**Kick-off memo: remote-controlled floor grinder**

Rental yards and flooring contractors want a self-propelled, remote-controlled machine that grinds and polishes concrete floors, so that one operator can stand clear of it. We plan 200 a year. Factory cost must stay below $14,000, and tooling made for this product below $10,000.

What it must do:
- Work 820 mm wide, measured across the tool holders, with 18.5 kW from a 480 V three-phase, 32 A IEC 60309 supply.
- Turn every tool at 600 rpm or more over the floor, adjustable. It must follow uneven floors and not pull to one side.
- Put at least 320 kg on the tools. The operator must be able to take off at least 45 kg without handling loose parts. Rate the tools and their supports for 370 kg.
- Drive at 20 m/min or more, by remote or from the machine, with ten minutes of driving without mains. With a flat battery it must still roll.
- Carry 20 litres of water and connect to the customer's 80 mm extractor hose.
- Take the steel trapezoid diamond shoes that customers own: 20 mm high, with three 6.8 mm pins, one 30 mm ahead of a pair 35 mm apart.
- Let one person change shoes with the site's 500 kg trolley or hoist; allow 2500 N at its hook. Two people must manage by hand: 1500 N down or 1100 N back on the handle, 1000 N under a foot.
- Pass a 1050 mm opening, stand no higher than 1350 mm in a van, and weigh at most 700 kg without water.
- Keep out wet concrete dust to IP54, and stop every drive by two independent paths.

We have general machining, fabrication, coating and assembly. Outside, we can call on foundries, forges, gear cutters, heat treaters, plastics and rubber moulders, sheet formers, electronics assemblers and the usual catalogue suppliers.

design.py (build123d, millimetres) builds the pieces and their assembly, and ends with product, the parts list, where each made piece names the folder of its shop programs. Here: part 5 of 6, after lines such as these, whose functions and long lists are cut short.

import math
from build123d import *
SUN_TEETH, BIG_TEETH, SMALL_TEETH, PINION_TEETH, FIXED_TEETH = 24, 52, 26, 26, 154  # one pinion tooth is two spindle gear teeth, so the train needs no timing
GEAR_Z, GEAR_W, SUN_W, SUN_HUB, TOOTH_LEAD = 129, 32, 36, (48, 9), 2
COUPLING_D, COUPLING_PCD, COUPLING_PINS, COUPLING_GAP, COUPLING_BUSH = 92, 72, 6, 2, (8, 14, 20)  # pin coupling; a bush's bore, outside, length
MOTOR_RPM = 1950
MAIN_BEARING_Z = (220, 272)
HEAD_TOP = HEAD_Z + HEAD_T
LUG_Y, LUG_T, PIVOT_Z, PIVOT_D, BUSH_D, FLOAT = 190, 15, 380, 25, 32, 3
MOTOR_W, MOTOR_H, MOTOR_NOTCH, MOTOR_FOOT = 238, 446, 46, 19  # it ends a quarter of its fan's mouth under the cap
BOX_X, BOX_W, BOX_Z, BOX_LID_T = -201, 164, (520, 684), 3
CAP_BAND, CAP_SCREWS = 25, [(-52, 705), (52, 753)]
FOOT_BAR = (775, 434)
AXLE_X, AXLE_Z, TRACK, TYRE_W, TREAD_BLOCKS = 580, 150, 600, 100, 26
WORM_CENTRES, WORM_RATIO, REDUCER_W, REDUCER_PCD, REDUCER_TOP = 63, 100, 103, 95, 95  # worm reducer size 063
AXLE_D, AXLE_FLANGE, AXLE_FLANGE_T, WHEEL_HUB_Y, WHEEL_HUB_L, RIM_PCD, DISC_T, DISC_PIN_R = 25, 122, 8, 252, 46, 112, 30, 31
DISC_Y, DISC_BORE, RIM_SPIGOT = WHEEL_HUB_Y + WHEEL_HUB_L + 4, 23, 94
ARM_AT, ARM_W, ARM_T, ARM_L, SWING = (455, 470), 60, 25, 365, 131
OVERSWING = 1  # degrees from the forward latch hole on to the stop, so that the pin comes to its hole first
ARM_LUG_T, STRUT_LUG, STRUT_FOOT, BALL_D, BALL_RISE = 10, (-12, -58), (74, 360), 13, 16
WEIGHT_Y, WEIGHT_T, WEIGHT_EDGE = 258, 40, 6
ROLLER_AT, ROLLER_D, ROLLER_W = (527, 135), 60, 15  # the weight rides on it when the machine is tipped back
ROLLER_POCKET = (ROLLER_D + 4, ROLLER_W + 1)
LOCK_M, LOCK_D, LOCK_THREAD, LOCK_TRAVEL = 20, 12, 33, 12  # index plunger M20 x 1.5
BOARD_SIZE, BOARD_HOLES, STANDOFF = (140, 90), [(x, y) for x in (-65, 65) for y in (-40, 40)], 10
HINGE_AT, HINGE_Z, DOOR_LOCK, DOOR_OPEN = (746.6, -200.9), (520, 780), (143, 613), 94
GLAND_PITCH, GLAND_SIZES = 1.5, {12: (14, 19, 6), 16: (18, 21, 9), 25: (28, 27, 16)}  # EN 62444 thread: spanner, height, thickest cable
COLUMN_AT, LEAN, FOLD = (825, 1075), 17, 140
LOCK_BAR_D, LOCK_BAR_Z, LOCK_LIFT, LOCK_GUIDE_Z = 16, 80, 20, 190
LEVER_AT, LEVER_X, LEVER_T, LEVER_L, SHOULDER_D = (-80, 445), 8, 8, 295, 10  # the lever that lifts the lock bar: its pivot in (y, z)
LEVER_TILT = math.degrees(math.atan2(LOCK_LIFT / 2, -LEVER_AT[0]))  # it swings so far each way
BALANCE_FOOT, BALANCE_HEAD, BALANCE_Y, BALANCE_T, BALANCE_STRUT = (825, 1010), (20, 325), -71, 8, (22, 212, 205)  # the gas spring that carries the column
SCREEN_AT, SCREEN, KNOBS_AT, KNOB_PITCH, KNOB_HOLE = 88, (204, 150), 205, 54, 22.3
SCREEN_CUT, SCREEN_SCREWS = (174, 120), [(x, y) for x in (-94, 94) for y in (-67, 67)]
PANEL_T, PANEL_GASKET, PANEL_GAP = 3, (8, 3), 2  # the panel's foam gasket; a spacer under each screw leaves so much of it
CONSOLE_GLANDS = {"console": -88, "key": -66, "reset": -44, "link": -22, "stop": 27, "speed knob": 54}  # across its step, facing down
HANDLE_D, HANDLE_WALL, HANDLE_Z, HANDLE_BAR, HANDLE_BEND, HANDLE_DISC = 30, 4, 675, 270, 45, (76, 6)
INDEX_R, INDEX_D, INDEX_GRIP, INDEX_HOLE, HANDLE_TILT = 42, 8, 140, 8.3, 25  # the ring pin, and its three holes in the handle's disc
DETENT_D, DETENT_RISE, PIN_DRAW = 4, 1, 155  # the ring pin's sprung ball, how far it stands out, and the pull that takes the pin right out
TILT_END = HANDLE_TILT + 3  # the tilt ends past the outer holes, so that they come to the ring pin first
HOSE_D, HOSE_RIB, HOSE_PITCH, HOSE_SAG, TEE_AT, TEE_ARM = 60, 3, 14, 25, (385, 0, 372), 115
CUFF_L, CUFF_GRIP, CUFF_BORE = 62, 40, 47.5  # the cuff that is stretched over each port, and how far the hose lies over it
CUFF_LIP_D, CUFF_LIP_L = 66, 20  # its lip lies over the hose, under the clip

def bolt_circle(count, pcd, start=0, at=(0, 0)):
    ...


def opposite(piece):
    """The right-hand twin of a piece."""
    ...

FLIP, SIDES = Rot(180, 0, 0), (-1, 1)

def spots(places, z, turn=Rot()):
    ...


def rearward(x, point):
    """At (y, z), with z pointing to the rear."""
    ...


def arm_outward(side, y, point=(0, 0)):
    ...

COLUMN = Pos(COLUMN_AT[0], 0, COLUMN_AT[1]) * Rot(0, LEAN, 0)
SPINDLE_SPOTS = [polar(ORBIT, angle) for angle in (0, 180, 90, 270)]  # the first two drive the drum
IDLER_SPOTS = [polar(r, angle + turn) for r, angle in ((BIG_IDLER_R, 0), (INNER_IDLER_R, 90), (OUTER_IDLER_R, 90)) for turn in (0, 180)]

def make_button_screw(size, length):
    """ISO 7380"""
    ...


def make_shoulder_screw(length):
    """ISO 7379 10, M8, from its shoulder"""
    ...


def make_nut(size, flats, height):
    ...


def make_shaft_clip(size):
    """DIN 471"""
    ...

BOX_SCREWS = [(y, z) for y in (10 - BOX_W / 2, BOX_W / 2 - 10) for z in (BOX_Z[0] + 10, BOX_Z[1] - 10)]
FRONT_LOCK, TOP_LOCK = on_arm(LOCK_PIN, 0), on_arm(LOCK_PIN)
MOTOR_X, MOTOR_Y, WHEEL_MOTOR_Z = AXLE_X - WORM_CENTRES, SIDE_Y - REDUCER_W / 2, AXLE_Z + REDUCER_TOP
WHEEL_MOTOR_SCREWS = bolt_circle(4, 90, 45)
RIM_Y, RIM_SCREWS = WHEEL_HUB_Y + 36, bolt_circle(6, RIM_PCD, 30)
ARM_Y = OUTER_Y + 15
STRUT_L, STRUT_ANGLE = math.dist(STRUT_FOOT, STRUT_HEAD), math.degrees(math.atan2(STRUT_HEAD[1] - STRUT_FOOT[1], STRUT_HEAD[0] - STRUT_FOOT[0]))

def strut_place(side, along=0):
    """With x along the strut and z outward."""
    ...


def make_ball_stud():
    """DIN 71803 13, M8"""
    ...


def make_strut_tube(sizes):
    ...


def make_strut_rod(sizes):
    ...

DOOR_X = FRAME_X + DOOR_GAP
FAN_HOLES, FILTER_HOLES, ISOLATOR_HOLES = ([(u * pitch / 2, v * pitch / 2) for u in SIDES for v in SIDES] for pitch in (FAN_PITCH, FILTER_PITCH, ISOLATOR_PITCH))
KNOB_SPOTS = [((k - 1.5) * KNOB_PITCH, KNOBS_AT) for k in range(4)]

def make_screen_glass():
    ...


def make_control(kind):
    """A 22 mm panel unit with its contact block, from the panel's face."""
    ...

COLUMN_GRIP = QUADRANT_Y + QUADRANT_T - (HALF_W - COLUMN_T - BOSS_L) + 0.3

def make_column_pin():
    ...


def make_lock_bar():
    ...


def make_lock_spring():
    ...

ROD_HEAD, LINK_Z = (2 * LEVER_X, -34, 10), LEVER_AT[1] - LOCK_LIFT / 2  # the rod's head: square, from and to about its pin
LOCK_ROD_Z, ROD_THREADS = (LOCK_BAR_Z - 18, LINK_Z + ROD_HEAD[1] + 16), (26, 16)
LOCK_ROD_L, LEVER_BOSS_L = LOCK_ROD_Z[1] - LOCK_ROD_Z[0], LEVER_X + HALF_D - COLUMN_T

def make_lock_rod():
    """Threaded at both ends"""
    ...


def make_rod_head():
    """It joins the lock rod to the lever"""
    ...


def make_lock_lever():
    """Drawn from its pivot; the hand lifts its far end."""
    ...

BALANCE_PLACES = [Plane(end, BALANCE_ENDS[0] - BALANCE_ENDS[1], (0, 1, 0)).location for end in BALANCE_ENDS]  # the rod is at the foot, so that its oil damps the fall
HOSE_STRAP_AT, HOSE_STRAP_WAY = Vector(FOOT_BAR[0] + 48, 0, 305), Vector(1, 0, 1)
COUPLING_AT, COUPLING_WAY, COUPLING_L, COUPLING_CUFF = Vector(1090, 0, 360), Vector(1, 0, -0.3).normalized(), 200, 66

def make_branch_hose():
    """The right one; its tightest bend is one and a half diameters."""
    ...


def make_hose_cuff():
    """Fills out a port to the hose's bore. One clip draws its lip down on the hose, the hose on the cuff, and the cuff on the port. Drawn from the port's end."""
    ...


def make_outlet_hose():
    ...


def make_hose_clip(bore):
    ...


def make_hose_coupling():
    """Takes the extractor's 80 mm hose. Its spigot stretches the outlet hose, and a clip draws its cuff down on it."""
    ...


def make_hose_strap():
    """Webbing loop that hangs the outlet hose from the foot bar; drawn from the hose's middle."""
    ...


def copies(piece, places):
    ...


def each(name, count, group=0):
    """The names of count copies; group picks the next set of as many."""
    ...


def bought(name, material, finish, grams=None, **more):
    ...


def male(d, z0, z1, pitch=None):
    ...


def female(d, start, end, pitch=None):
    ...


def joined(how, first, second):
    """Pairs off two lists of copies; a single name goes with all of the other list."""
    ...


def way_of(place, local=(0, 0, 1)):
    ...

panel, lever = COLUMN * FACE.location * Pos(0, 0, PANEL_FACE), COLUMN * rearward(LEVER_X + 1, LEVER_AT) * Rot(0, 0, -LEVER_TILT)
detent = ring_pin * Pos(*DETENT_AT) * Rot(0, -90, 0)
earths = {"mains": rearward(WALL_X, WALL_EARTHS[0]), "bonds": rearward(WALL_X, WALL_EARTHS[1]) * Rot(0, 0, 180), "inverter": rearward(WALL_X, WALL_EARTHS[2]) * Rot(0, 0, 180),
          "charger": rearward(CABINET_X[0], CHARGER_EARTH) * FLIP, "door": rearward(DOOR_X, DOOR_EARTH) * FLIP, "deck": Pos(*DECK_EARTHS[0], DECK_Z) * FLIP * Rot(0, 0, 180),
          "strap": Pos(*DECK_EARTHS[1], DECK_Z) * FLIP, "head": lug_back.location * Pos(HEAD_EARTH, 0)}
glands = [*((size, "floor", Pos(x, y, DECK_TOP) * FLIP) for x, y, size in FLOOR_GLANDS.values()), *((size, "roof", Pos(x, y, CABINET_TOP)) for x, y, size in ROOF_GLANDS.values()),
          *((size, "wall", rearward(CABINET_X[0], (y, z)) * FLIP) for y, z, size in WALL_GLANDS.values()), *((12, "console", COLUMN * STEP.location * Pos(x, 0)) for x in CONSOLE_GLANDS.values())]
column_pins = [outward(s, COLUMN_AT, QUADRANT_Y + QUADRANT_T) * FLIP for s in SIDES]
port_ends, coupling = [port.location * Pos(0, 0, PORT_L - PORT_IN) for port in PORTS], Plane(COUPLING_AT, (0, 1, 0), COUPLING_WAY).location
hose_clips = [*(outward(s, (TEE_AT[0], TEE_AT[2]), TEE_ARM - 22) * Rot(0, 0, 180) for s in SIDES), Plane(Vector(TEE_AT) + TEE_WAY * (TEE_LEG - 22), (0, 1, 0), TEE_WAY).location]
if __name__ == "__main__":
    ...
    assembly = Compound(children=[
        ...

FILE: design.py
        panel * Pos(0, SCREEN_AT) * make_screen_glass(),  # Screen glass-1
        *copies(make_button_screw(4, 8), [panel * Pos(x, SCREEN_AT + y, -PANEL_T) * FLIP for x, y in SCREEN_SCREWS]),  # Screen screw
        panel * Pos(*KNOB_SPOTS[0]) * make_control("selector"),  # Mode selector-1
        panel * Pos(*KNOB_SPOTS[1]) * make_control("key"),  # Key switch-1
        panel * Pos(*KNOB_SPOTS[2]) * make_control("stop"),  # Stop button-1
        panel * Pos(*KNOB_SPOTS[3]) * make_control("knob"),  # Speed knob-1
        *copies(make_nut(22, 27, 5), [panel * p for p in spots(KNOB_SPOTS, -PANEL_T - 5)]),  # Control nut
        *copies(make_column_pin(), column_pins),  # Column pin
        *copies(make_shaft_clip(20), [pin * Pos(0, 0, COLUMN_GRIP) for pin in column_pins]),  # Column circlip
        COLUMN * Pos(0, 0, LOCK_BAR_Z) * make_lock_bar(),  # Lock bar-1
        COLUMN * Pos(0, 0, LOCK_ROD_Z[0]) * make_lock_rod(),  # Lock rod-1
        COLUMN * Pos(0, 0, LOCK_BAR_Z - LOCK_BAR_D / 2) * FLIP * make_nut(8, 13, 6.8),  # Lock rod nut-1
        COLUMN * Pos(0, 0, LOCK_BAR_Z + LOCK_BAR_D / 2) * make_lock_spring(),  # Lock spring-1
        COLUMN * Pos(0, 0, LINK_Z) * make_rod_head(),  # Rod head-1
        lever * make_lock_lever(),  # Lock lever-1
        *copies(make_shoulder_screw(10), [COLUMN * rearward(LEVER_X, p) for p in (LEVER_AT, (0, LINK_Z))]),  # Lever screw
        BALANCE_PLACES[0] * make_ball_stud(),  # Balance foot-1
        BALANCE_PLACES[0] * make_strut_rod(BALANCE_STRUT),  # Balance rod-1
        BALANCE_PLACES[1] * make_strut_tube(BALANCE_STRUT),  # Balance tube-1
        BALANCE_PLACES[1] * make_ball_stud(),  # Balance head-1
        Pos() * opposite(make_branch_hose()),  # Left hose-1
        Pos() * make_branch_hose(),  # Right hose-1
        Pos() * make_outlet_hose(),  # Outlet hose-1
        *copies(make_hose_cuff(), port_ends),  # Hose cuff
        *copies(make_hose_clip(CUFF_LIP_D), [end * Pos(0, 0, 4 - CUFF_GRIP) * Rot(0, 0, 180) for end in port_ends]),  # Cuff clip
        *copies(make_hose_clip(HOSE_D + 2.4), hose_clips),  # Hose clip
        coupling * make_hose_coupling(),  # Hose coupling-1
        coupling * Pos(0, 0, -18) * make_hose_clip(COUPLING_CUFF),  # Coupling clip-1
        Pos(HOSE_STRAP_AT) * make_hose_strap(),  # Hose strap-1
        rearward(FOOT_BAR[0] + 22, (0, FOOT_BAR[1])) * make_button_screw(4, 8),  # Hanger screw-1
    ])

    BLACK, RED, GREY, BRUSHED, RUBBER = "#26282b paint", "#b5122e paint", "#8c8a86 paint", "stainless steel", "black rubber"
    MAIN_MOTOR = "permanent-magnet motor 480 V 18.5 kW 1950 rpm, IEC flange FF265, shaft 42 x 110, with encoder, thermistor and guarded 480 V fan"
    WHEEL_MOTOR, REDUCER = "brushless servo motor 48 V 750 W 2.4 N m, with encoder", "worm gear reducer 063, ratio 100"
    PLUNGER, STRUT = "index plunger M20x1.5, pin 12, travel 12, with rest position", "gas spring 10/28, stroke 90, 100 N, oil-damped as it extends, ball sockets"
    DETENT_PIN = "detent pin 8 x 140 with ring and sprung ball, hardened stainless"
    BALANCE, CAM_LOCK = "damped gas spring 10/22, stroke 150, length 404, 1200 N, ball sockets", "sealed cam lock 19 x 20, IP65, cam 35, 2 keys"
    MAIN_SWITCH, BATTERY_SWITCH = "main switch 3 pole 690 V 40 A, IP65, lockable, plate 64 x 64", "battery switch 60 V DC 63 A, IP65, lockable, plate 64 x 64"
    switch_threads = [female(4, (*p, 0), (*p, -12)) for p in ISOLATOR_HOLES]
    motor_threads = [*(female(6, (x, s * MOTOR_W / 2, z - HEAD_TOP), (x, s * (MOTOR_W / 2 - 12), z - HEAD_TOP)) for s in SIDES for x, z in CAP_SCREWS),
                     *(female(5, (BOX_X, y, z - HEAD_TOP), (BOX_X + 14, y, z - HEAD_TOP)) for y, z in BOX_SCREWS)]
    reducer_threads = [*(female(8, (x, s * REDUCER_W / 2, z), (x, s * (REDUCER_W / 2 - 15), z)) for s in SIDES for x, z in bolt_circle(4, REDUCER_PCD, 45)),
                       *(female(6, (x - WORM_CENTRES, y, REDUCER_TOP), (x - WORM_CENTRES, y, REDUCER_TOP - 12)) for x, y in WHEEL_MOTOR_SCREWS)]
    pieces = {
        "Case floor": {"folder": "case_floor", "material": "aluminium 5052-H32", "finish": GREY},
        "Case wall": {"folder": "case_wall", "material": "aluminium 5052-H32", "finish": GREY},
        "Case rim": {"folder": "case_rim", "material": "aluminium 5052-H32", "finish": GREY},
        "Case lid": {"folder": "case_lid", "material": "structural steel S355", "finish": GREY},
        "Lid dowel": {"bought": "ISO2338 8x30"},
        "Lid screw": {"bought": "ISO4762 M8x25"},
        "Lid O-ring": {"bought": "ORING 714x3"},
        "Breather": bought("gearbox breather valve M8, oil-tight, opens at 0.3 bar", "brass C360", "brass", 12, threads=[male(8, 0, -8)]),
        "Plug ring": bought("flat sealing ring DIN 7603 16 x 20 x 1.5, copper", "copper", "copper"),
        "Oil plug": bought("magnetic screw plug DIN908 M16x1.5", "mild steel S235", "zinc steel", threads=[male(16, 0, -12)]),
        "Spindle housing": {"folder": "spindle_housing", "material": "steel C45", "finish": "blackened steel"},
        "Screw ring": bought("flat sealing ring DIN 7603 8 x 12 x 1, copper", "copper", "copper"),
        "Housing screw": {"bought": "ISO4762 M8x25"},
        "Housing O-ring": {"bought": "ORING 91x2.5"},
        "Lower bearing inner": bought("deep groove ball bearing 6208", "bearing steel 100Cr6", "steel", 111),
        "Lower bearing outer": bought("deep groove ball bearing 6208", "bearing steel 100Cr6", "steel", 259),
        "Bearing circlip": bought("shaft circlip DIN 471 40", "spring steel", "blackened steel"),
        "Bore circlip": bought("bore circlip DIN 472 80", "spring steel", "blackened steel"),
        "Spindle seal": bought("rotary shaft seal 40 x 62 x 10 with dust lip, NBR", "rubber NBR", RUBBER),
        "Long spindle": {"folder": "long_spindle", "material": "alloy steel 42CrMo4", "finish": "steel"},
        "Short spindle": {"folder": "short_spindle", "material": "alloy steel 42CrMo4", "finish": "steel"},
        "Flange key": bought("parallel key DIN6885 A 8 x 7 x 20", "steel C45", "steel"),
        "Gear key": bought("parallel key DIN6885 A 12 x 8 x 28", "steel C45", "steel"),
        "Pinion key": bought("parallel key DIN6885 A 8 x 7 x 20", "steel C45", "steel"),
        "Spindle gear": {"folder": "spindle_gear", "material": "case-hardening steel 16MnCr5", "finish": "steel"},
        "Gear circlip": bought("shaft circlip DIN 471 40", "spring steel", "blackened steel"),
        "Tower": {"folder": "tower", "material": "steel C45", "finish": "blackened steel"},
        "Spigot O-ring": {"bought": "ORING 76x2.5"},
        "Tower screw": {"bought": "ISO4762 M8x20"},
        "Upper bearing inner": bought("deep groove ball bearing 6206 2RS", "bearing steel 100Cr6", "steel", 60),
        "Upper bearing outer": bought("deep groove ball bearing 6206 2RS", "bearing steel 100Cr6", "steel", 140),
        "Tower seal": bought("rotary shaft seal 30 x 47 x 7, NBR", "rubber NBR", RUBBER),
        "Tower plug": bought("end cap seal 47 x 7, NBR", "rubber NBR", RUBBER),
        "Drum pinion": {"folder": "drum_pinion", "material": "case-hardening steel 16MnCr5", "finish": "steel"},
        "Pinion circlip": bought("shaft circlip DIN 471 25", "spring steel", "blackened steel"),
        "Idler pin": {"folder": "idler_pin", "material": "alloy steel 42CrMo4", "finish": "steel"},
        "Idler sleeve": {"folder": "idler_sleeve", "material": "steel C45", "finish": "steel"},
        "Idler spacer": {"folder": "idler_spacer", "material": "steel C45", "finish": "steel"},
        "Pin O-ring": {"bought": "ORING 17.5x1.5"},
        "Big idler": {"folder": "big_idler", "material": "case-hardening steel 16MnCr5", "finish": "steel"},
        "Small idler": {"folder": "small_idler", "material": "case-hardening steel 16MnCr5", "finish": "steel"},
        "Idler bearing inner": bought("deep groove ball bearing 6204 2RS C4", "bearing steel 100Cr6", "steel", 32),
        "Idler bearing outer": bought("deep groove ball bearing 6204 2RS C4", "bearing steel 100Cr6", "steel", 74),
        "Holder": {"folder": "holder", "material": "steel C45", "finish": "steel"},
        "Holder screw": {"bought": "ISO4762 M8x20"},
        "Holder O-ring": {"bought": "ORING 106x2.5"},
        "Motor seal": bought("rotary shaft seal 42 x 62 x 7, NBR", "rubber NBR", RUBBER),
        "Sun bearing inner": bought("deep groove ball bearing 6007 2RS", "bearing steel 100Cr6", "steel", 47),
        "Sun bearing outer": bought("deep groove ball bearing 6007 2RS", "bearing steel 100Cr6", "steel", 108),
        "Nose circlip": bought("bore circlip DIN 472 62", "spring steel", "blackened steel"),
        "Main bearing inner": bought("deep groove ball bearing 6022 2RS", "bearing steel 100Cr6", "steel", 590),
        "Main bearing outer": bought("deep groove ball bearing 6022 2RS", "bearing steel 100Cr6", "steel", 1370),
        "Main spacer": {"folder": "main_spacer", "material": "steel C45", "finish": "steel"},
        "Holder circlip": bought("shaft circlip DIN 471 110", "spring steel", "blackened steel"),
        "Centre cap": {"folder": "centre_cap", "material": "steel C45", "finish": "zinc steel"},
        "Cap O-ring": {"bought": "ORING 80x2.5"},
        "Centre screw": {"bought": "ISO4762 M6x16"},
        "Tip bearing inner": bought("deep groove ball bearing 6206 2RS", "bearing steel 100Cr6", "steel", 60),
        "Tip bearing outer": bought("deep groove ball bearing 6206 2RS", "bearing steel 100Cr6", "steel", 140),
        "Tool flange": {"folder": "tool_flange", "material": "steel C45", "finish": "zinc steel"},
        "Spindle washer": bought("washer 10.5 x 40 x 4", "mild steel S235", "zinc steel"),
        "Spindle screw": {"bought": "ISO4762 M10x25"},
        "Damping pad": {"folder": "damping_pad", "material": "rubber NR", "finish": RUBBER},
        "Pad bush": {"folder": "pad_bush", "material": "free-cutting steel 11SMnPb30", "finish": "zinc steel"},
        "Flange bolt": bought("hex flange bolt M10 x 30, class 8.8, DIN 6921", "steel, class 8.8", "zinc steel", 33, threads=[male(10, -3, -30)]),
        "Plate bolt": bought("hex flange bolt M10 x 30, class 8.8, DIN 6921", "steel, class 8.8", "zinc steel", 33, threads=[male(10, -3, -30)]),
        "Tool plate": {"folder": "tool_plate", "material": "structural steel S355", "finish": "zinc steel"},
        "Magnet": bought("countersunk neodymium magnet 26 x 5", "neodymium", "nickel", 18),
        "Magnet screw": {"bought": "ISO10642 M5x12"},
        "Diamond shoe": bought("trapezoid diamond grinding shoe, 30 grit", "steel C45", "#2f8f83 paint"),
        "Head plate": {"folder": "head_plate", "material": "structural steel S355", "finish": BLACK},
        "Dust ring": {"folder": "dust_ring", "material": "mild steel S235", "finish": BLACK},
        "V-ring": bought("V-ring seal VL 700, NBR", "rubber NBR", RUBBER),
        "Grease nipple": bought("grease nipple DIN 71412 A M6", "mild steel S235", "zinc steel", 3, threads=[male(6, 0, -5.5)]),
        "Head lug": {"folder": "head_lug", "material": "mild steel S235", "finish": BLACK},
        "Pivot bush": {"folder": "pivot_bush", "material": "phosphor bronze", "finish": "bronze"},
        "Main hub": {"folder": "main_hub", "material": "steel C45", "finish": "blackened steel"},
        "Hub screw": {"bought": "ISO4762 M10x25"},
        "Fixed gear": {"folder": "fixed_gear", "material": "alloy steel 42CrMo4", "finish": "steel"},
        "Fixed gear screw": {"bought": "ISO4762 M8x40"},
        "Fixed gear dowel": {"bought": "ISO2338 8x30"},
        "Shroud": {"folder": "shroud", "material": "ABS", "finish": "#23262b plastic"},
        "Shroud washer": bought("washer 8.4 x 24 x 2", "mild steel S235", "zinc steel"),
        "Shroud screw": {"bought": "ISO7380 M8x16"},
        "Dust port": {"folder": "dust_port", "material": "ABS", "finish": "#23262b plastic"},
        "Skirt": {"folder": "skirt", "material": "rubber NR", "finish": RUBBER},
        "Skirt tape": bought("hook-and-loop fastener 200 x 93", "fabric", "black cloth", 20),
        "Skirt band": bought("webbing 25 x 1", "fabric", "black cloth", 45),
        "Skirt strap": bought("webbing strap 30 x 2", "fabric", "black cloth", 12),
        "Long skirt strap": bought("webbing strap 30 x 2", "fabric", "black cloth", 12),
        "Strap clip": {"folder": "strap_clip", "material": "stainless steel 304", "finish": "stainless steel"},
        "Clip insert": {"bought": "INSERT M4x4"},
        "Clip spacer": bought("washer 4.3 x 9 x 2", "mild steel S235", "zinc steel"),
        "Clip screw": {"bought": "ISO7380 M4x10"},
        "Mist nozzle": bought("mist nozzle M12, 0.3 l/min", "brass C360", "nickel", 40, threads=[male(12, 0, -16)]),
        "Nozzle nut": {"bought": "ISO4035 M12"},
        "Wet elbow": bought("bulkhead elbow M12 to 8 mm hose", "brass C360", "nickel", 40, threads=[male(12, 0, -14)]),
        "Elbow nut": {"bought": "ISO4035 M12"},
        "Spot lamp": bought("LED spot lamp 24 V 10 W with foot", "aluminium A380", "black paint", 260),
        "Lamp lens": bought("LED spot lamp 24 V 10 W with foot", "PC", "#f4f6e8 plastic", 20),
        "Lamp screw": {"bought": "ISO7380 M8x16"},
        "Marker lamp": bought("red LED line lamp 24 V 3 W with M6 stud", "aluminium 6061-T6", "black paint", 90, threads=[male(6, 0, -10)]),
        "Motor housing": bought(MAIN_MOTOR, "aluminium 6063-T6", "#141414 paint", 24000, threads=motor_threads),
        "Motor stator": bought(MAIN_MOTOR, "electrical steel M270-35A", "copper", 29000),
        "Motor rotor": bought(MAIN_MOTOR, "steel C45", "steel", 22000),
        "Motor encoder": bought(MAIN_MOTOR, "aluminium 6061-T6", "grey plastic", 200),
        "Motor fan": bought(MAIN_MOTOR, "PBT-GF30", "black plastic", 600),
        "Fan grille": bought(MAIN_MOTOR, "steel DC01", "zinc steel", 150),
        "Motor bolt": {"bought": "ISO4762 M12x30"},
        "Motor key": bought("parallel key DIN6885 A 12 x 8 x 90", "steel C45", "steel"),
        "Coupling hub": {"folder": "coupling_hub", "material": "steel C45", "finish": "blackened steel"},
        "Coupling screw": {"bought": "ISO4026 M8x20"},
        "Coupling pin": {"bought": "ISO2338 8x40"},
        "Coupling bush": bought("coupling bush 8 x 14 x 20, polyurethane 92 Shore A", "TPU", "yellow plastic"),
        "Sun shaft": {"folder": "sun_shaft", "material": "alloy steel 42CrMo4", "finish": "steel"},
        "Sun key": bought("parallel key DIN6885 A 10 x 8 x 32", "steel C45", "steel"),
        "Sun gear": {"folder": "sun_gear", "material": "case-hardening steel 16MnCr5", "finish": "steel"},
        "Sun circlip": bought("shaft circlip DIN 471 35", "spring steel", "blackened steel"),
        "Box gasket": {"folder": "box_gasket", "material": "foam", "finish": RUBBER},
        "Box lid": {"folder": "box_lid", "material": "steel DC01", "finish": BLACK},
        "Box screw": {"bought": "ISO7380 M5x16"},
        "Motor cap": {"folder": "motor_cap", "material": "steel DC01", "finish": RED},
        "Cap screw": {"bought": "ISO4762 M6x12"},
        "Side plate": {"folder": "side_plate", "material": "mild steel S235", "finish": BLACK},
        "Deck": {"folder": "deck", "material": "mild steel S235", "finish": BLACK},
        "Bridge": {"folder": "bridge", "material": "structural steel S355", "finish": BLACK},
        "Quadrant": {"folder": "quadrant", "material": "structural steel S355", "finish": BLACK},
        "Balance bracket": {"folder": "balance_bracket", "material": "mild steel S235", "finish": BLACK},
        "Drive guard": {"folder": "drive_guard", "material": "mild steel S235", "finish": BLACK},
        "Rear strip": {"folder": "rear_strip", "material": "mild steel S235", "finish": BLACK},
        "Foot bar": {"folder": "foot_bar", "material": "mild steel S235", "finish": BLACK},
        "Arm rest": {"folder": "arm_rest", "material": "mild steel S235", "finish": BLACK},
        "Tee hanger": {"folder": "tee_hanger", "material": "mild steel S235", "finish": BLACK},
        "Dust tee": bought("welding tee 60 x 1.5, stainless", "stainless steel 304", "stainless steel"),
        "Red panel": {"folder": "red_panel", "material": "steel DC01", "finish": RED},
        "Panel nut": {"bought": "CLINCH M6"},
        "Panel screw": {"bought": "ISO7380 M6x22"},
        "Spare screw": {"bought": "ISO7380 M6x12"},
        "Hook screw": {"bought": "ISO4762 M10x16"},
        "Latch block": {"folder": "latch_block", "material": "mild steel S235", "finish": "zinc steel"},
        "Block screw": {"bought": "ISO7380 M8x30"},
        "Left latch plate": {"folder": "left_latch_plate", "material": "mild steel S235", "finish": "zinc steel"},
        "Right latch plate": {"folder": "right_latch_plate", "material": "mild steel S235", "finish": "zinc steel"},
        "Latch screw": {"bought": "ISO10642 M10x30"},
        "Float stop": {"folder": "float_stop", "material": "alloy steel 42CrMo4", "finish": "zinc steel"},
        "Float screw": {"bought": "ISO10642 M12x40"},
        "Pivot pin": {"folder": "pivot_pin", "material": "alloy steel 42CrMo4", "finish": "zinc steel"},
        "Pivot shims": bought("pack of shim rings DIN 988 25 x 35 x 2.5, in steps of 0.5", "steel DC01", "steel"),
        "Pivot washer": bought("washer 25.5 x 44 x 3", "mild steel S235", "zinc steel"),
        "Pivot circlip": bought("shaft circlip DIN 471 25", "spring steel", "blackened steel"),
        "Guard": {"folder": "guard", "material": "structural steel S355", "finish": BLACK},
        "Lifting eye": {"folder": "lifting_eye", "material": "mild steel S235", "finish": BLACK},
        "Tipping sign": bought("self-adhesive safety sign 50 x 70, tip only with the column in notch 1 or 2", "PC", "yellow plastic", 2),
        "Guard dowel": {"bought": "ISO2338 12x22"},
        "Guard screw": {"bought": "ISO7380 M8x25"},
        "Rear plate": {"folder": "rear_plate", "material": "mild steel S235", "finish": "#34363a paint"},
        "Rear screw": {"bought": "ISO4762 M6x12"},
        "Bar lamp": bought("LED bar lamp 24 V 18 W", "aluminium 6063-T6", "black paint", 600),
        "Bar lens": bought("LED bar lamp 24 V 18 W", "PC", "#f4f6e8 plastic", 20),
        "Bar lamp screw": {"bought": "ISO7380 M5x8"},
        "Reducer case": bought(REDUCER, "aluminium A380", "aluminium", 3400, threads=reducer_threads),
        "Reducer worm": bought(REDUCER, "case-hardening steel 16MnCr5", "steel", 800),
        "Reducer output": bought(REDUCER, "phosphor bronze", "bronze", 2000),
        "Wheel motor": bought(WHEEL_MOTOR, "aluminium 6063-T6", "black paint", 2100),
        "Wheel rotor": bought(WHEEL_MOTOR, "steel C45", "steel", 900),
        "Rotor key": bought("parallel key DIN6885 A 6 x 6 x 25", "steel C45", "steel"),
        "Wheel motor screw": {"bought": "ISO4762 M6x20"},
        "Axle flange": {"folder": "axle_flange", "material": "mild steel S235", "finish": "zinc steel"},
        "Reducer screw": {"bought": "ISO10642 M8x35"},
        "Axle": {"folder": "axle", "material": "alloy steel 42CrMo4", "finish": "steel"},
        "Axle key": bought("parallel key DIN6885 A 8 x 7 x 70", "steel C45", "steel"),
        "Disc key": bought("square-ended parallel key DIN6885 B 8 x 7 x 25", "steel C45", "steel"),
        "Axle washer": bought("washer 8.4 x 34 x 4", "mild steel S235", "zinc steel"),
        "Axle screw": {"bought": "ISO4762 M8x20"},
        "Wheel hub": {"folder": "wheel_hub", "material": "steel C45", "finish": "blackened steel"},
        "Hub bush": bought("flanged sintered bush 25 x 32 x 20, flange 39 x 3.5", "sintered bronze", "bronze"),
        "Drive disc": {"folder": "drive_disc", "material": "steel C45", "finish": "blackened steel"},
        "Hub plunger": bought(PLUNGER, "mild steel S235", "zinc steel", 66, threads=[male(LOCK_M, -1, -LOCK_THREAD)]),
        "Hub pin": bought(PLUNGER, "steel C45", "black", 66),
        "Wheel rim": bought("wheel 300 x 100 with foam-filled block tyre, 400 kg", "mild steel S235", "black paint", 1900),
        "Tyre": bought("wheel 300 x 100 with foam-filled block tyre, 400 kg", "rubber NR", "#3c3c3c rubber", 4200),
        "Rim screw": {"bought": "ISO4762 M8x16"},
        "Arm pin": {"folder": "arm_pin", "material": "alloy steel 42CrMo4", "finish": "steel"},
        "Arm washer": bought("washer 8.4 x 45 x 4", "mild steel S235", "zinc steel"),
        "Arm screw": {"bought": "ISO4762 M8x16"},
        "Arm stop": {"folder": "arm_stop", "material": "steel C45", "finish": "zinc steel"},
        "Stop screw": {"bought": "ISO4762 M10x30"},
        "Arm": {"folder": "arm", "material": "mild steel S235", "finish": BLACK},
        "Arm lug": {"folder": "arm_lug", "material": "mild steel S235", "finish": BLACK},
        "Arm bush": {"folder": "arm_bush", "material": "phosphor bronze", "finish": "bronze"},
        "Name plate": {"folder": "name_plate", "material": "stainless steel 304", "finish": "stainless steel"},
        "Name screw": {"bought": "ISO7380 M6x10"},
        "Left weight": {"folder": "left_weight", "material": "mild steel S235", "finish": BLACK},
        "Right weight": {"folder": "right_weight", "material": "mild steel S235", "finish": BLACK},
        "Weight bolt": {"bought": "ISO4762 M12x30"},
        "Weight plunger": bought(PLUNGER, "mild steel S235", "zinc steel", 66, threads=[male(LOCK_M, -1, -LOCK_THREAD)]),
        "Weight pin": bought(PLUNGER, "steel C45", "black", 66),
        "Weight roller": bought("polyamide roller 60 x 15, plain bore 10", "PA6", "black plastic"),
        "Roller screw": bought("shoulder screw ISO 7379 10 x 16, M8", "steel, class 12.9", "blackened steel", 24, threads=[male(8, 0, -13)]),
        "Strut foot": bought(STRUT, "mild steel S235", "zinc steel", 14, threads=[male(8, 0, -10)]),
        "Strut tube": bought(STRUT, "mild steel S235", "black paint", 420),
        "Strut rod": bought(STRUT, "steel C45", "chrome", 170),
        "Strut head": bought(STRUT, "mild steel S235", "zinc steel", 14, threads=[male(8, 0, -10)]),
        "Tank spine": {"folder": "tank_spine", "material": "stainless steel 304", "finish": BRUSHED},
        "Left tank side": {"folder": "left_tank_side", "material": "stainless steel 304", "finish": BRUSHED},
        "Right tank side": {"folder": "right_tank_side", "material": "stainless steel 304", "finish": BRUSHED},
        "Tank floor": {"folder": "tank_floor", "material": "stainless steel 304", "finish": BRUSHED},
        "Tank lid": {"folder": "tank_lid", "material": "stainless steel 304", "finish": BRUSHED},
        "Tank screw": {"bought": "ISO7380 M6x10"},
        "Outlet gasket": bought("flat gasket 16 x 26 x 2, EPDM", "rubber EPDM", RUBBER),
        "Tank outlet": bought("bulkhead fitting, M16 x 1.5 to 3/8 inch hose", "stainless steel 304", "stainless steel", 120, threads=[male(16, 12, 0)]),
        "Outlet nut": bought("thin nut M16 x 1.5, stainless", "stainless steel 304", "stainless steel", 18, threads=[female(16, (0, 0, 0), (0, 0, 8))]),
        "Mist pump": bought("diaphragm pump 24 V 20 W, 5 bar, with a valve that shuts when it stops", "PA6-GF30", "black plastic", 650),
        "Strainer": bought("water strainer with a bowl and a self-sealing hose coupling", "PP", "black plastic", 150),
        "Water valve": bought("solenoid water valve 24 V 8 W, direct acting, normally shut", "brass C360", "brass", 280),
        "Pump screw": {"bought": "ISO7380 M6x10"},
        "Battery": bought("sealed lead AGM battery pack 48 V 22 Ah, with 60 A fuse", "ABS", "#27405e plastic", 26000),
        "Battery stop": {"folder": "battery_stop", "material": "mild steel S235", "finish": BLACK},
        "Battery stop screw": {"bought": "ISO4762 M5x20"},
        "Battery strap": {"folder": "battery_strap", "material": "steel DC01", "finish": "zinc steel"},
        "Strap screw": {"bought": "ISO7380 M6x10"},
        "Cabinet": {"folder": "cabinet", "material": "mild steel S235", "finish": BLACK},
        "Cabinet side": {"folder": "cabinet_side", "material": "mild steel S235", "finish": BLACK},
        "Door frame": {"folder": "door_frame", "material": "mild steel S235", "finish": BLACK},
        "Lock keeper": {"folder": "lock_keeper", "material": "mild steel S235", "finish": BLACK},
        "Cabinet screw": {"bought": "ISO4762 M5x16"},
        "Door": {"folder": "door", "material": "mild steel S235", "finish": BLACK},
        "Door gasket": bought("self-adhesive EPDM foam tape 10 x 5", "foam", RUBBER, 12),
        "Hinge pin": bought("weld-on bullet hinge 12 x 60", "mild steel S235", BLACK),
        "Hinge socket": bought("weld-on bullet hinge 12 x 60", "mild steel S235", BLACK),
        "Door stop": {"folder": "door_stop", "material": "mild steel S235", "finish": BLACK},
        "Door stop screw": {"bought": "ISO7380 M5x10"},
        "Lock barrel": bought(CAM_LOCK, "zinc", "chrome", 21, threads=[male(19, 0, -20, 1)]),
        "Lock plug": bought(CAM_LOCK, "zinc", "chrome", 18, threads=[female(4, (0, 0, -25), (0, 0, -15))]),
        "Lock tongue": bought(CAM_LOCK, "mild steel S235", "zinc steel", 8),
        "Tongue washer": bought("washer 4.3 x 12 x 1", "mild steel S235", "zinc steel"),
        "Tongue screw": {"bought": "ISO7380 M4x8"},
        "Lock nut": bought(CAM_LOCK, "mild steel S235", "zinc steel", 3, threads=[female(19, (0, 0, 0), (0, 0, 3), 1)]),
        "Cabinet fan": bought("axial fan 120 x 120 x 38, 24 V 10 W, 240 m3/h", "PBT-GF30", "black plastic", 290),
        "Fan screw": {"bought": "ISO4762 M4x45"},
        "Fan filter": bought("fine filter mat 124 x 124 x 10", "felt", "grey felt", 10),
        "Filter grille": bought("louvred filter grille 150 x 150, IP54 with its mat", "ABS V0", "black plastic", 110),
        "Grille screw": {"bought": "ISO7380 M4x22"},
        "Inverter": bought("frequency inverter 480 V 18.5 kW 38 A with two-channel safe torque off, push-through heat sink IP55 with fans", "PC-ABS V0", "#3a3d42 plastic", 9500),
        "Inverter gasket": bought("flat flange gasket 205 x 290 x 2, EPDM, sold with the inverter", "rubber EPDM", RUBBER),
        "Inverter screw": {"bought": "ISO7380 M5x10"},
        "Contactor": bought("contactor 3 pole 40 A, coil 24 V, with mirror contact", "PA6-GF30 V0", "light grey plastic", 450),
        "Breaker": bought("circuit breaker 3 pole 480 V 32 A", "PA6-GF30 V0", "light grey plastic", 380),
        "Small breaker": bought("circuit breaker 2 pole 480 V 6 A", "PA6-GF30 V0", "light grey plastic", 250),
        "Safety relay": bought("safety relay 24 V, two channels with cross-fault check and monitored reset, 3 NO", "PA6 V0", "yellow plastic", 200),
        "Battery contactor": bought("DC contactor 48 V 100 A, coil 24 V, with mirror contact and precharge", "PA6-GF30 V0", "black plastic", 400),
        "Wheel driver": bought("servo driver 48 V 20 A, 60 A peak, with safe torque off", "aluminium 6063-T6", "black paint", 700),
        "Converter": bought("DC converter 48 V to 24 V 6 A, with input fuse, enable and low-voltage cut-off", "aluminium 6063-T6", "aluminium", 400),
        "Unit screw": {"bought": "ISO7380 M5x8"},
        "Charger": bought("battery charger 480 V to 55 V 6 A, IP67, with output fuse", "aluminium 6063-T6", "aluminium", 1800),
        "Charger screw": {"bought": "ISO7380 M5x8"},
        "Standoff": bought("male-female hexagon standoff M3 x 10 + 6", "brass C360", "brass", threads=[male(3, 0, -6), female(3, (0, 0, STANDOFF), (0, 0, STANDOFF - 7))]),
        "Control board": {"folder": "control_board", "material": "FR4", "finish": "green"},
        "Board screw": {"bought": "ISO4762 M3x6"},
        **{name: bought(f"brass cable gland M{size} x 1.5, IP68", "brass C360", "nickel", grams, threads=[male(size, 0, -6, GLAND_PITCH)]) for name, size, grams in (("Small gland", 12, 12), ("Gland", 16, 20), ("Mains gland", 25, 50))},
        "Cable cleat": bought("ribbed cable cleat for 16 mm, two halves", "PA6-GF30", "black plastic", 30),
        "Cleat screw": {"bought": "ISO4762 M8x45"},
        "Earth stud": bought("flanged earthing weld stud M6 x 16", "mild steel S235", "copper", 5, threads=[male(6, 2, 16)]),
        "Earth lug": bought("ring terminal M6, 6 mm2", "copper", "tin", 2),
        "Earth washer": bought("serrated lock washer DIN 6798 A 6.4 x 11 x 0.7", "spring steel", "zinc steel"),

        "Earth nut": {"bought": "ISO4032 M6"},
        "Bridge grommet": bought("rubber grommet for a 25 mm hole, 25 x 19, 15 mm panel", "rubber NBR", RUBBER),
        "Isolator": bought(MAIN_SWITCH, "PA6 V0", "black plastic", 170, threads=switch_threads),
        "Isolator knob": bought(MAIN_SWITCH, "PA6", "red plastic", 36),
        "Battery switch": bought(BATTERY_SWITCH, "PA6 V0", "black plastic", 170, threads=switch_threads),
        "Battery switch knob": bought(BATTERY_SWITCH, "PA6", "black plastic", 36),
        "Isolator screw": {"bought": "ISO7380 M4x20"},
        "Column": {"folder": "column", "material": "structural steel S355", "finish": BLACK},
        "Pivot boss": {"folder": "pivot_boss", "material": "mild steel S235", "finish": BLACK},
        "Column rib": {"folder": "column_rib", "material": "mild steel S235", "finish": BLACK},
        "Console": {"folder": "console", "material": "mild steel S235", "finish": BLACK},
        "Console top": {"folder": "console_top", "material": "mild steel S235", "finish": BLACK},
        "Console box": {"folder": "console_box", "material": "steel DC01", "finish": BLACK},
        "Console box side": {"folder": "console_box_side", "material": "steel DC01", "finish": BLACK},
        "Gland nut": bought("brass lock nut M12 x 1.5 for a cable gland", "brass C360", "nickel", 2, threads=[female(12, (0, 0, 0), (0, 0, 3), GLAND_PITCH)]),
        "Lock guide": {"folder": "lock_guide", "material": "mild steel S235", "finish": BLACK},
        "Lever boss": {"folder": "lever_boss", "material": "mild steel S235", "finish": BLACK},
        "Balance lug": {"folder": "balance_lug", "material": "mild steel S235", "finish": BLACK},
        "Clamp base": {"folder": "clamp_base", "material": "mild steel S235", "finish": BLACK},
        "Index cheek": {"folder": "index_cheek", "material": "mild steel S235", "finish": BLACK},
        "Clamp cap": {"folder": "clamp_cap", "material": "mild steel S235", "finish": BLACK},
        "Clamp screw": {"bought": "ISO4762 M8x35"},
        "Handle": {"folder": "handle", "material": "stainless steel 304", "finish": "stainless steel"},
        "Handle bar": {"folder": "handle_bar", "material": "stainless steel 304", "finish": "stainless steel"},
        "Handle disc": {"folder": "handle_disc", "material": "stainless steel 304", "finish": "stainless steel"},
        "Tilt stop": {"bought": "ISO2338 8x30"},
        "Ring pin": bought(DETENT_PIN, "stainless steel 420", "stainless steel", 65),
        "Detent ball": bought(DETENT_PIN, "stainless steel 420", "stainless steel"),
        "Column cover": {"folder": "column_cover", "material": "steel DC01", "finish": BLACK},
        "Cover screw": {"bought": "ISO7380 M4x6"},
        "Radio receiver": bought("radio remote control 915 MHz: receiver 24 V, IP65, with inner aerial and two stop relays, and handset with drive levers, tool start, speed and stop", "ABS", "black plastic", 200),
        "Receiver screw": {"bought": "ISO7380 M5x12"},
        "Receiver nut": {"bought": "ISO4032 M5"},
        "Screen panel": {"folder": "screen_panel", "material": "steel DC01", "finish": RED},
        "Panel gasket": {"folder": "panel_gasket", "material": "foam", "finish": RUBBER},
        "Panel spacer": bought("washer 4.3 x 9 x 2", "mild steel S235", "zinc steel"),
        "Console screw": {"bought": "ISO7380 M4x10"},
        "Screen": bought("touch screen 7 inch 24 V, front and panel seal IP65", "PC-ABS", "#1a1f2b plastic", 520, threads=[female(4, (*p, 0), (*p, 7)) for p in SCREEN_SCREWS]),
        "Screen glass": bought("touch screen 7 inch 24 V, front and panel seal IP65", "glass", "#3f79b5 plastic", 60),
        "Screen screw": {"bought": "ISO7380 M4x8"},
        "Mode selector": bought("panel selector switch 22 mm, IP65, manual or remote, 3 NO", "PA6", "black plastic", 45, threads=[male(22, 0, -13, 1.5)]),
        "Key switch": bought("panel key switch 22 mm, IP65, off, on and sprung reset, 3 NO", "zinc", "chrome", 70, threads=[male(22, 0, -13, 1.5)]),
        "Stop button": bought("emergency stop button 22 mm, IP65, twist release, 2 NC", "PA6", "red plastic", 60, threads=[male(22, 0, -13, 1.5)]),
        "Speed knob": bought("panel potentiometer 22 mm, IP65, 10 k, with knob", "PA6", "black plastic", 40, threads=[male(22, 0, -13, 1.5)]),
        "Control nut": bought("panel nut M22 x 1.5", "PA6", "grey plastic", 4, threads=[female(22, (0, 0, 0), (0, 0, 5), 1.5)]),
        "Column pin": {"folder": "column_pin", "material": "steel C45", "finish": "zinc steel"},
        "Column circlip": bought("shaft circlip DIN 471 20", "spring steel", "blackened steel"),
        "Lock bar": {"folder": "lock_bar", "material": "steel C45", "finish": "zinc steel", "threads": [female(8, (0, 0, -LOCK_BAR_D / 2), (0, 0, LOCK_BAR_D / 2))]},
        "Lock rod": {"folder": "lock_rod", "material": "mild steel S235", "finish": "zinc steel", "threads": [male(8, 0, ROD_THREADS[0]), male(8, LOCK_ROD_L - ROD_THREADS[1], LOCK_ROD_L)]},
        "Lock rod nut": {"bought": "ISO4032 M8"},
        "Lock spring": {"folder": "lock_spring", "material": "spring steel", "finish": "steel"},
        "Rod head": {"folder": "rod_head", "material": "mild steel S235", "finish": "zinc steel", "threads": [female(8, (0, 0, ROD_HEAD[1]), (0, 0, ROD_HEAD[1] + ROD_THREADS[1] + 3))]},
        "Lock lever": {"folder": "lock_lever", "material": "stainless steel 304", "finish": "stainless steel"},
        "Lever screw": bought("shoulder screw ISO 7379 10 x 10, M8", "steel, class 12.9", "blackened steel", 20, threads=[male(8, 0, -13)]),
        "Balance foot": bought(BALANCE, "mild steel S235", "zinc steel", 14, threads=[male(8, 0, -10)]),
        "Balance rod": bought(BALANCE, "steel C45", "chrome", 140),
        "Balance tube": bought(BALANCE, "mild steel S235", "black paint", 230),
        "Balance head": bought(BALANCE, "mild steel S235", "zinc steel", 14, threads=[male(8, 0, -10)]),
        "Left hose": bought("spiral suction hose 60 mm, PU", "TPU", "#d9cdb8 plastic", 380, flexible=True),
        "Right hose": bought("spiral suction hose 60 mm, PU", "TPU", "#d9cdb8 plastic", 380, flexible=True),
        "Outlet hose": bought("spiral suction hose 60 mm, PU", "TPU", "#d9cdb8 plastic", 380, flexible=True),
        "Hose cuff": bought("reducing hose cuff 60 to 50 mm with outer lip, soft", "TPE", "black plastic", 70),
        "Cuff clip": bought("worm drive hose clip 50 to 70", "stainless steel 304", "stainless steel", 30, flexible=True),
        "Hose clip": bought("worm drive hose clip 50 to 70", "stainless steel 304", "stainless steel", 30, flexible=True),
        "Hose coupling": bought("hose coupling 60 to 80 mm with a soft cuff", "PP", "black plastic", 200),
        "Coupling clip": bought("worm drive hose clip 50 to 70", "stainless steel 304", "stainless steel", 30, flexible=True),
        "Hose strap": bought("webbing hose hanger 30 mm", "fabric", "black cloth", 25),
        "Hanger screw": {"bought": "ISO7380 M4x8"},
    }

    X, Y, Z, UP, DOWN, FRONT, REAR = [1, 0, 0], [0, 1, 0], [0, 0, 1], (0, 0, 1), (0, 0, -1), (-1, 0, 0), (1, 0, 0)
    HANDS = [(k, hand, s, (0, s, 0), (0, -s, 0)) for k, (hand, s) in enumerate((("left", -1), ("right", 1)))]  # index, name, side, outward, inward
    spindles, idler_gears = each("Long spindle", 2) + each("Short spindle", 2), each("Big idler", 2) + each("Small idler", 4)
    weights, latch_plates, hoses = ["Left weight-1", "Right weight-1"], ["Left latch plate-1", "Right latch plate-1"], ["Left hose-1", "Right hose-1"]
    controls, straps = ["Mode selector-1", "Key switch-1", "Stop button-1", "Speed knob-1"], each("Skirt strap", 6) + each("Long skirt strap", 2)
    earthing, gland_names = ("Earth stud", "Earth lug", "Earth washer", "Earth nut"), dict(zip(GLAND_SIZES, ("Small gland", "Gland", "Mains gland")))
    gland_nuts = each("Gland nut", len(CONSOLE_GLANDS))

    def glands_in(panel):
        return [f"{name}-{k + 1}" for size, name in gland_names.items() for k, where in enumerate(where for thread, where, _ in glands if thread == size) if where == panel]

    def of(k, *names):
        """The k-th set of copies of each piece: a name, or a name and how many make a set."""
        return [copy for name in names for copy in (each(name, 1, k) if isinstance(name, str) else each(*name, k))]

    def earth(names, *parts):
        """The stud, lug, washer and nut of these earth points, or only the parts named."""
        return [copy for name in names.split() for copy in of(list(earths).index(name), *(parts or earthing))]

    bodies = {
        "frame": ["Side plate-1"],
        "head": [*of(0, "Head plate", "Dust ring", "V-ring", "Grease nipple", "Main hub", "Fixed gear", "Shroud", "Skirt", "Skirt tape", "Skirt band", "Mist nozzle", "Nozzle nut", "Wet elbow", "Elbow nut"),
                 *of(0, "Motor housing", "Motor stator", "Motor encoder", "Motor fan", "Fan grille", "Box gasket", "Box lid", "Motor cap"),
                 *each("Head lug", 2), *each("Pivot bush", 2), *each("Main bearing outer", 2), *each("Hub screw", 8), *each("Fixed gear screw", 8), *each("Fixed gear dowel", 2), *each("Shroud washer", 6),
                 *each("Shroud screw", 6), *each("Dust port", 2), *straps, *each("Strap clip", 8), *each("Clip insert", 16), *each("Clip spacer", 16), *each("Clip screw", 16), *each("Spot lamp", 2), *each("Lamp lens", 2), *each("Lamp screw", 2),
                 *each("Hose cuff", 2), *each("Cuff clip", 2), *each("Marker lamp", 2), *each("Motor bolt", 4), *each("Box screw", 4), *each("Cap screw", 4), *earth("head")],
        "rotor": of(0, "Motor rotor", "Motor key", "Coupling hub", "Coupling screw", ("Coupling pin", COUPLING_PINS), ("Coupling bush", COUPLING_PINS), "Sun shaft", "Sun bearing inner", "Sun key", "Sun gear", "Sun circlip", "Tip bearing inner"),
        "drum": [*of(0, "Case floor", "Case wall", "Case rim", "Case lid", "Holder", "Holder O-ring", "Motor seal", "Sun bearing outer", "Nose circlip", "Holder circlip", "Centre cap", "Tip bearing outer", "Lid O-ring", "Cap O-ring", "Breather", "Main spacer"),
                 *each("Plug ring", 2), *each("Screw ring", 16), *each("Lid dowel", 2), *each("Spigot O-ring", 4), *each("Pin O-ring", 6), *each("Idler spacer", 6),
                 *each("Lid screw", 16), *each("Oil plug", 2), *each("Spindle housing", 4), *each("Housing screw", 16), *each("Housing O-ring", 4), *each("Lower bearing outer", 4), *each("Bore circlip", 4),
                 *each("Spindle seal", 4), *each("Tower", 4), *each("Tower screw", 16), *each("Upper bearing outer", 4), *each("Tower seal", 2), *each("Tower plug", 2), *each("Idler pin", 6),
                 *each("Idler sleeve", 6), *each("Idler bearing inner", 12), *each("Holder screw", 8), *each("Main bearing inner", 2), *each("Centre screw", 4)],
        **{f"spindle {k + 1}": [spindle, *of(k, "Lower bearing inner", "Bearing circlip", "Upper bearing inner", "Flange key", "Gear key", "Spindle gear", "Gear circlip", "Tool flange", "Spindle washer", "Spindle screw", "Damping pad", ("Pad bush", 6),
                                             ("Flange bolt", 3), ("Plate bolt", 3), "Tool plate", ("Magnet", 6), ("Magnet screw", 6), ("Diamond shoe", 3)), *(of(k, "Pinion key", "Drum pinion", "Pinion circlip") if k < 2 else [])]
           for k, spindle in enumerate(spindles)},
        **{f"idler {k + 1}": [gear, *of(k, ("Idler bearing outer", 2))] for k, gear in enumerate(idler_gears)},
        "column": [*of(0, "Column", "Console", "Console top", "Console box", ("Console box side", 2), "Lock guide", ("Index cheek", 2), "Column cover", "Panel gasket", "Screen panel", "Screen", "Screen glass", "Lock spring"), *controls, "Tipping sign-2",
                   *of(0, "Lever boss", "Lever screw", "Balance lug", "Balance head", "Radio receiver", ("Receiver screw", 2), ("Receiver nut", 2), ("Panel spacer", 6)), *glands_in("console"), *gland_nuts,
                   *each("Pivot boss", 2), *each("Screen screw", 4), *each("Column rib", 2), *each("Clamp base", 2), *each("Clamp cap", 2), *each("Clamp screw", 8), *each("Cover screw", 6), *each("Console screw", 6), *each("Control nut", 4)],
        "handle": of(0, "Handle", "Handle bar", "Handle disc", "Tilt stop"),
        "ring pin": ["Ring pin-1"],
        "detent": ["Detent ball-1"],
        "lock bar": ["Lock bar-1", "Lock rod-1", "Lock rod nut-1", "Rod head-1", "Lever screw-2"],
        "lock lever": ["Lock lever-1"],
        "balance rod": ["Balance rod-1"],
        "balance tube": ["Balance tube-1"],
        "door": [*of(0, "Door", "Door gasket", "Lock barrel", "Lock nut", ("Hinge socket", 2), "Cabinet fan", ("Fan screw", 4), ("Fan filter", 2), ("Filter grille", 2), ("Grille screw", 8)), *earth("door")],
        "hose end": ["Hose coupling-1", "Coupling clip-1"],
        "door lock": of(0, "Lock plug", "Lock tongue", "Tongue washer", "Tongue screw"),
    }

    # Seen from the drum, the fixed gear turns backward and the sun forward; both drive the same spindle.
    SPINDLE_RATIO = SUN_TEETH / BIG_TEETH
    DRUM_RATIO = SPINDLE_RATIO / (FIXED_TEETH / PINION_TEETH + SPINDLE_RATIO)
    along_column, across_column = way_of(COLUMN), way_of(COLUMN, (1, 0, 0))
    in_column = lambda *p: list((COLUMN * Pos(*p)).position)
    balance_foot, balance_head = (list((place * Pos(0, 0, BALL_RISE)).position) for place in BALANCE_PLACES)
    joints = [
        {"name": "float", "type": "hinge", "on": "frame", "moves": "head", "at": [0, 0, PIVOT_Z], "axis": Y, "range": [-FLOAT, FLOAT], "holds_by": "load"},
        {"name": "motor", "type": "hinge", "on": "head", "moves": "rotor", "at": [0, 0, HEAD_TOP], "axis": Z},
        {"name": "drum", "type": "hinge", "on": "head", "moves": "drum", "at": [0, 0, MAIN_BEARING_Z[1]], "axis": Z},
        *({"name": f"idler {k + 1}", "type": "hinge", "on": "drum", "moves": f"idler {k + 1}", "at": [*spot, GEAR_Z + GEAR_W / 2], "axis": Z} for k, spot in enumerate(IDLER_SPOTS)),
        *({"name": f"spindle {k + 1}", "type": "hinge", "on": "drum", "moves": f"spindle {k + 1}", "at": [*spot, GEAR_Z], "axis": Z} for k, spot in enumerate(SPINDLE_SPOTS)),
        {"name": "column", "type": "hinge", "on": "frame", "moves": "column", "at": in_column(0, 0, 0), "axis": Y, "range": [0, FOLD], "after": {"column lock": LOCK_LIFT, "hose": HOSE_SAG}, "holds_by": ["Lock bar-1", "Quadrant-1"]},
        {"name": "column lock", "type": "slide", "on": "column", "moves": "lock bar", "at": in_column(0, 0, LOCK_BAR_Z), "axis": along_column, "range": [0, LOCK_LIFT]},
        {"name": "lock lever", "type": "hinge", "on": "column", "moves": "lock lever", "at": list(lever.position), "axis": across_column, "range": [0, 2 * LEVER_TILT]},
        {"name": "handle", "type": "hinge", "on": "column", "moves": "handle", "at": in_column(0, 0, HANDLE_Z), "axis": Y, "range": [-TILT_END, TILT_END],
         "after": {"detent": DETENT_RISE, "ring pin": PIN_DRAW}, "holds_by": ["Ring pin-1", "Handle disc-1"]},
        {"name": "ring pin", "type": "slide", "on": "column", "moves": "ring pin", "at": in_column(0, 0, HANDLE_Z - INDEX_R), "axis": [0, -1, 0], "range": [0, PIN_DRAW], "comes_out": True,
         "after": {"detent": DETENT_RISE}, "holds_by": ["Detent ball-1", "Index cheek-2"]},
        {"name": "detent", "type": "slide", "on": "ring pin", "moves": "detent", "at": list(detent.position), "axis": way_of(detent), "range": [0, DETENT_RISE], "holds_by": ["Detent ball-1", "Ring pin-1"]},
        {"name": "balance rod", "type": "hinge", "on": "frame", "moves": "balance rod", "at": balance_foot, "axis": Y},
        {"name": "balance tube", "type": "slide", "on": "balance rod", "moves": "balance tube", "at": balance_head, "axis": way_of(BALANCE_PLACES[0], FRONT), "range": [-133, 17]},
        {"name": "hose", "type": "hinge", "on": "frame", "moves": "hose end", "at": list(HOSE_STRAP_AT), "axis": Y, "range": [0, HOSE_SAG], "flexes": "Outlet hose-1"},  # it bends all along, out of the folded handle's way
        {"name": "door", "type": "hinge", "on": "frame", "moves": "door", "at": [*HINGE_AT, HINGE_Z[0]], "axis": list(DOWN), "range": [0, DOOR_OPEN], "after": {"door lock": 90}, "holds_by": "hand"},
        {"name": "door lock", "type": "hinge", "on": "door", "moves": "door lock", "at": [DOOR_X, *DOOR_LOCK], "axis": X, "range": [0, 90], "holds_by": ["Lock plug-1", "Lock barrel-1"]},
    ]
    stops = [{"joint": "float", "at": way * FLOAT, "between": ["Head lug-1", "Float stop-1"]} for way in SIDES]
    stops += [{"joint": "column", "at": at, "between": ["Lock bar-1", "Quadrant-1"]} for at in (0, FOLD)]
    stops += [{"joint": "column lock", "at": at, "between": ["Lock bar-1", "Column-1"]} for at in (0, LOCK_LIFT)]
    stops += [{"joint": "handle", "at": way * TILT_END, "between": ["Tilt stop-1", "Clamp cap-1"]} for way in SIDES] + [{"joint": "ring pin", "at": 0, "between": ["Ring pin-1", "Column-1"]}]
    couples = [{"follows": "drum", "drive": "spindle 1", "ratio": PINION_TEETH / FIXED_TEETH, "between": ["Fixed gear-1", "Drum pinion-1"], "planet": True}]
    for k in range(2):
        couples += [
            {"follows": f"idler {k + 1}", "drive": "motor", "ratio": -(1 - DRUM_RATIO) * SUN_TEETH / BIG_TEETH, "between": [idler_gears[k], "Sun gear-1"], "planet": True},
            {"follows": f"spindle {k + 1}", "drive": f"idler {k + 1}", "ratio": -1, "between": [f"Spindle gear-{k + 1}", idler_gears[k]]},
            {"follows": f"idler {k + 3}", "drive": "motor", "ratio": -(1 - DRUM_RATIO) * SUN_TEETH / SMALL_TEETH, "between": [idler_gears[k + 2], "Sun gear-1"], "planet": True},
            {"follows": f"idler {k + 5}", "drive": f"idler {k + 3}", "ratio": -1, "between": [idler_gears[k + 4], idler_gears[k + 2]]},
            {"follows": f"spindle {k + 3}", "drive": f"idler {k + 5}", "ratio": -SMALL_TEETH / BIG_TEETH, "between": [f"Spindle gear-{k + 3}", idler_gears[k + 4]]},
        ]
    drives = [{"joint": "motor", "by": ["Motor stator-1", "Motor rotor-1"], "rated": 91, "peak": 136, "speed": 6 * MOTOR_RPM, "brake": False}]
    loops = [{"between": ["balance tube", "column"], "at": balance_head, "axis": Y},
             {"between": ["lock lever", "lock bar"], "type": "slot", "at": in_column(LEVER_X + 1, 0, LINK_Z), "axis": across_column, "along": way_of(lever, X)}]
    for k, hand, s, out, _ in HANDS:
        bodies[f"{hand} axle"] = of(k, "Reducer output", "Axle", "Axle key", ("Disc key", 2), ("Axle washer", 2), ("Axle screw", 2), "Drive disc", "Hub plunger")
        bodies[f"{hand} wheel"], bodies[f"{hand} hub pin"] = of(k, "Wheel hub", ("Hub bush", 2), "Wheel rim", "Tyre", ("Rim screw", 6)), of(k, "Hub pin")
        bodies[f"{hand} worm"] = of(k, "Reducer worm", "Wheel rotor", "Rotor key")
        bodies[f"{hand} arm"] = [weights[k], *of(k, "Arm", "Arm lug", "Arm bush", "Name plate", ("Name screw", 2), ("Weight bolt", 2), "Weight plunger", "Roller screw", "Strut head")]
        bodies[f"{hand} roller"] = of(k, "Weight roller")
        bodies[f"{hand} pin"], bodies[f"{hand} strut"], bodies[f"{hand} strut rod"] = of(k, "Weight pin"), of(k, "Strut tube"), of(k, "Strut rod")
        foot, head = (list((strut_place(s, along) * Pos(0, 0, BALL_RISE)).position) for along in (0, STRUT_L))
        joints += [
            {"name": f"{hand} wheel", "type": "hinge", "on": "frame", "moves": f"{hand} axle", "at": [AXLE_X, s * MOTOR_Y, AXLE_Z], "axis": [0, -1, 0]},
            {"name": f"{hand} freewheel", "type": "hinge", "on": f"{hand} axle", "moves": f"{hand} wheel", "at": [AXLE_X, s * RIM_Y, AXLE_Z], "axis": [0, -1, 0],
             "after": {f"{hand} hub pin": LOCK_TRAVEL}, "holds_by": of(k, "Hub pin", "Wheel hub")},
            {"name": f"{hand} hub pin", "type": "slide", "on": f"{hand} axle", "moves": f"{hand} hub pin", "at": [AXLE_X - DISC_PIN_R, s * DISC_Y, AXLE_Z], "axis": list(out), "range": [0, LOCK_TRAVEL], "holds_by": of(k, "Hub pin", "Hub plunger")},
            {"name": f"{hand} worm", "type": "hinge", "on": "frame", "moves": f"{hand} worm", "at": [MOTOR_X, s * MOTOR_Y, WHEEL_MOTOR_Z], "axis": Z},
            {"name": f"{hand} weight", "type": "hinge", "on": "frame", "moves": f"{hand} arm", "at": [ARM_AT[0], s * ARM_Y, ARM_AT[1]], "axis": Y, "range": [-SWING - OVERSWING, 180 - SWING],
             "after": {f"{hand} pin": LOCK_TRAVEL}, "holds_by": of(k, "Weight pin", "Latch block")},
            {"name": f"{hand} pin", "type": "slide", "on": f"{hand} arm", "moves": f"{hand} pin", "at": [TOP_LOCK[0], s * WEIGHT_Y, TOP_LOCK[1]], "axis": list(out), "range": [0, LOCK_TRAVEL], "holds_by": of(k, "Weight pin", "Weight plunger")},
            {"name": f"{hand} roller", "type": "hinge", "on": f"{hand} arm", "moves": f"{hand} roller", "at": list(arm_outward(s, WEIGHT_Y + ROLLER_POCKET[1] / 2, ROLLER_AT).position), "axis": Y},
            {"name": f"{hand} strut", "type": "hinge", "on": "frame", "moves": f"{hand} strut", "at": foot, "axis": Y},
            {"name": f"{hand} strut rod", "type": "slide", "on": f"{hand} strut", "moves": f"{hand} strut rod", "at": head, "axis": way_of(strut_place(s), X), "range": [-30, 60]},
        ]
        loops.append({"between": [f"{hand} strut rod", f"{hand} arm"], "at": head, "axis": Y})
        stops += [{"joint": f"{hand} weight", "at": -SWING - OVERSWING, "between": of(k, "Arm lug", "Arm stop")}, {"joint": f"{hand} weight", "at": 180 - SWING, "between": of(k, "Arm", "Arm rest")}]
        couples.append({"follows": f"{hand} worm", "drive": f"{hand} wheel", "ratio": WORM_RATIO, "between": of(k, "Reducer worm", "Reducer output"), "unit": True})
        drives.append({"joint": f"{hand} wheel", "by": of(k, "Wheel motor", "Wheel rotor"), "rated": 110, "peak": 180, "speed": 146, "brake": False})  # the worm locks itself

    joins = [
        # MIG fillet welds; those of the gear case are oil-tight, and the stainless tee takes 309L wire
        *joined("weld", "Case wall-1", ["Case floor-1", "Case rim-1"]), *joined("weld", "Head plate-1", ["Dust ring-1", *each("Head lug", 2)]),
        *(pair for part in ("Deck-1", "Bridge-1", "Drive guard-1", "Foot bar-1") for pair in joined("weld", part, each("Side plate", 2))),
        *joined("weld", each("Side plate", 2), each("Rear strip", 2)), *joined("weld", each("Side plate", 2), each("Arm rest", 2)), *joined("weld", "Bridge-1", [*each("Quadrant", 2), "Balance bracket-1"]),
        *joined("weld", "Deck-1", each("Tee hanger", 2)), *joined("weld", "Dust tee-1", each("Tee hanger", 2)), *joined("weld", each("Arm", 2), each("Arm lug", 2)),
        *joined("weld", "Cabinet-1", each("Cabinet side", 2)), *joined("weld", "Door frame-1", ["Cabinet-1", *each("Cabinet side", 2), "Lock keeper-1", *each("Hinge pin", 2)]),
        *joined("weld", "Door-1", each("Hinge socket", 2)), *joined("weld", "Console-1", "Console top-1"), *joined("weld", [*["Cabinet-1"] * 4, "Door-1", "Deck-1", "Deck-1", "Head lug-2"], each("Earth stud", len(earths))),
        *joined("weld", "Column-1", ["Console-1", "Lock guide-1", "Lever boss-1", "Balance lug-1", *each("Pivot boss", 2), *each("Column rib", 2), *each("Clamp base", 2), *each("Index cheek", 2)]),
        *joined("weld", each("Clamp base", 2), each("Index cheek", 2)), *joined("weld", "Guard-1", "Lifting eye-1"),
        # TIG welds, tight all round
        *joined("weld", "Console box-1", each("Console box side", 2)), *joined("weld", "Console-1", ["Console box-1", *each("Console box side", 2)]),
        *(pair for part in ("Tank spine-1", "Tank floor-1") for pair in joined("weld", part, ["Left tank side-1", "Right tank side-1"])), *joined("weld", "Tank spine-1", "Tank floor-1"), *joined("weld", "Handle bar-1", ["Handle-1", "Handle disc-1"]),
        # Every screw of the head, the wheels and the cabinet goes in with threadlocker, which also seals the threads that open into the oil or the cabinet; it isn't listed as a join
        *joined("press", each("Spindle housing", 4), each("Lower bearing outer", 4)), *joined("press", each("Spindle housing", 4), each("Spindle seal", 4)), *joined("press", spindles, each("Lower bearing inner", 4)),
        *joined("press", each("Tower", 4), each("Tower seal", 2) + each("Tower plug", 2)), *joined("press", spindles, each("Upper bearing inner", 4)),
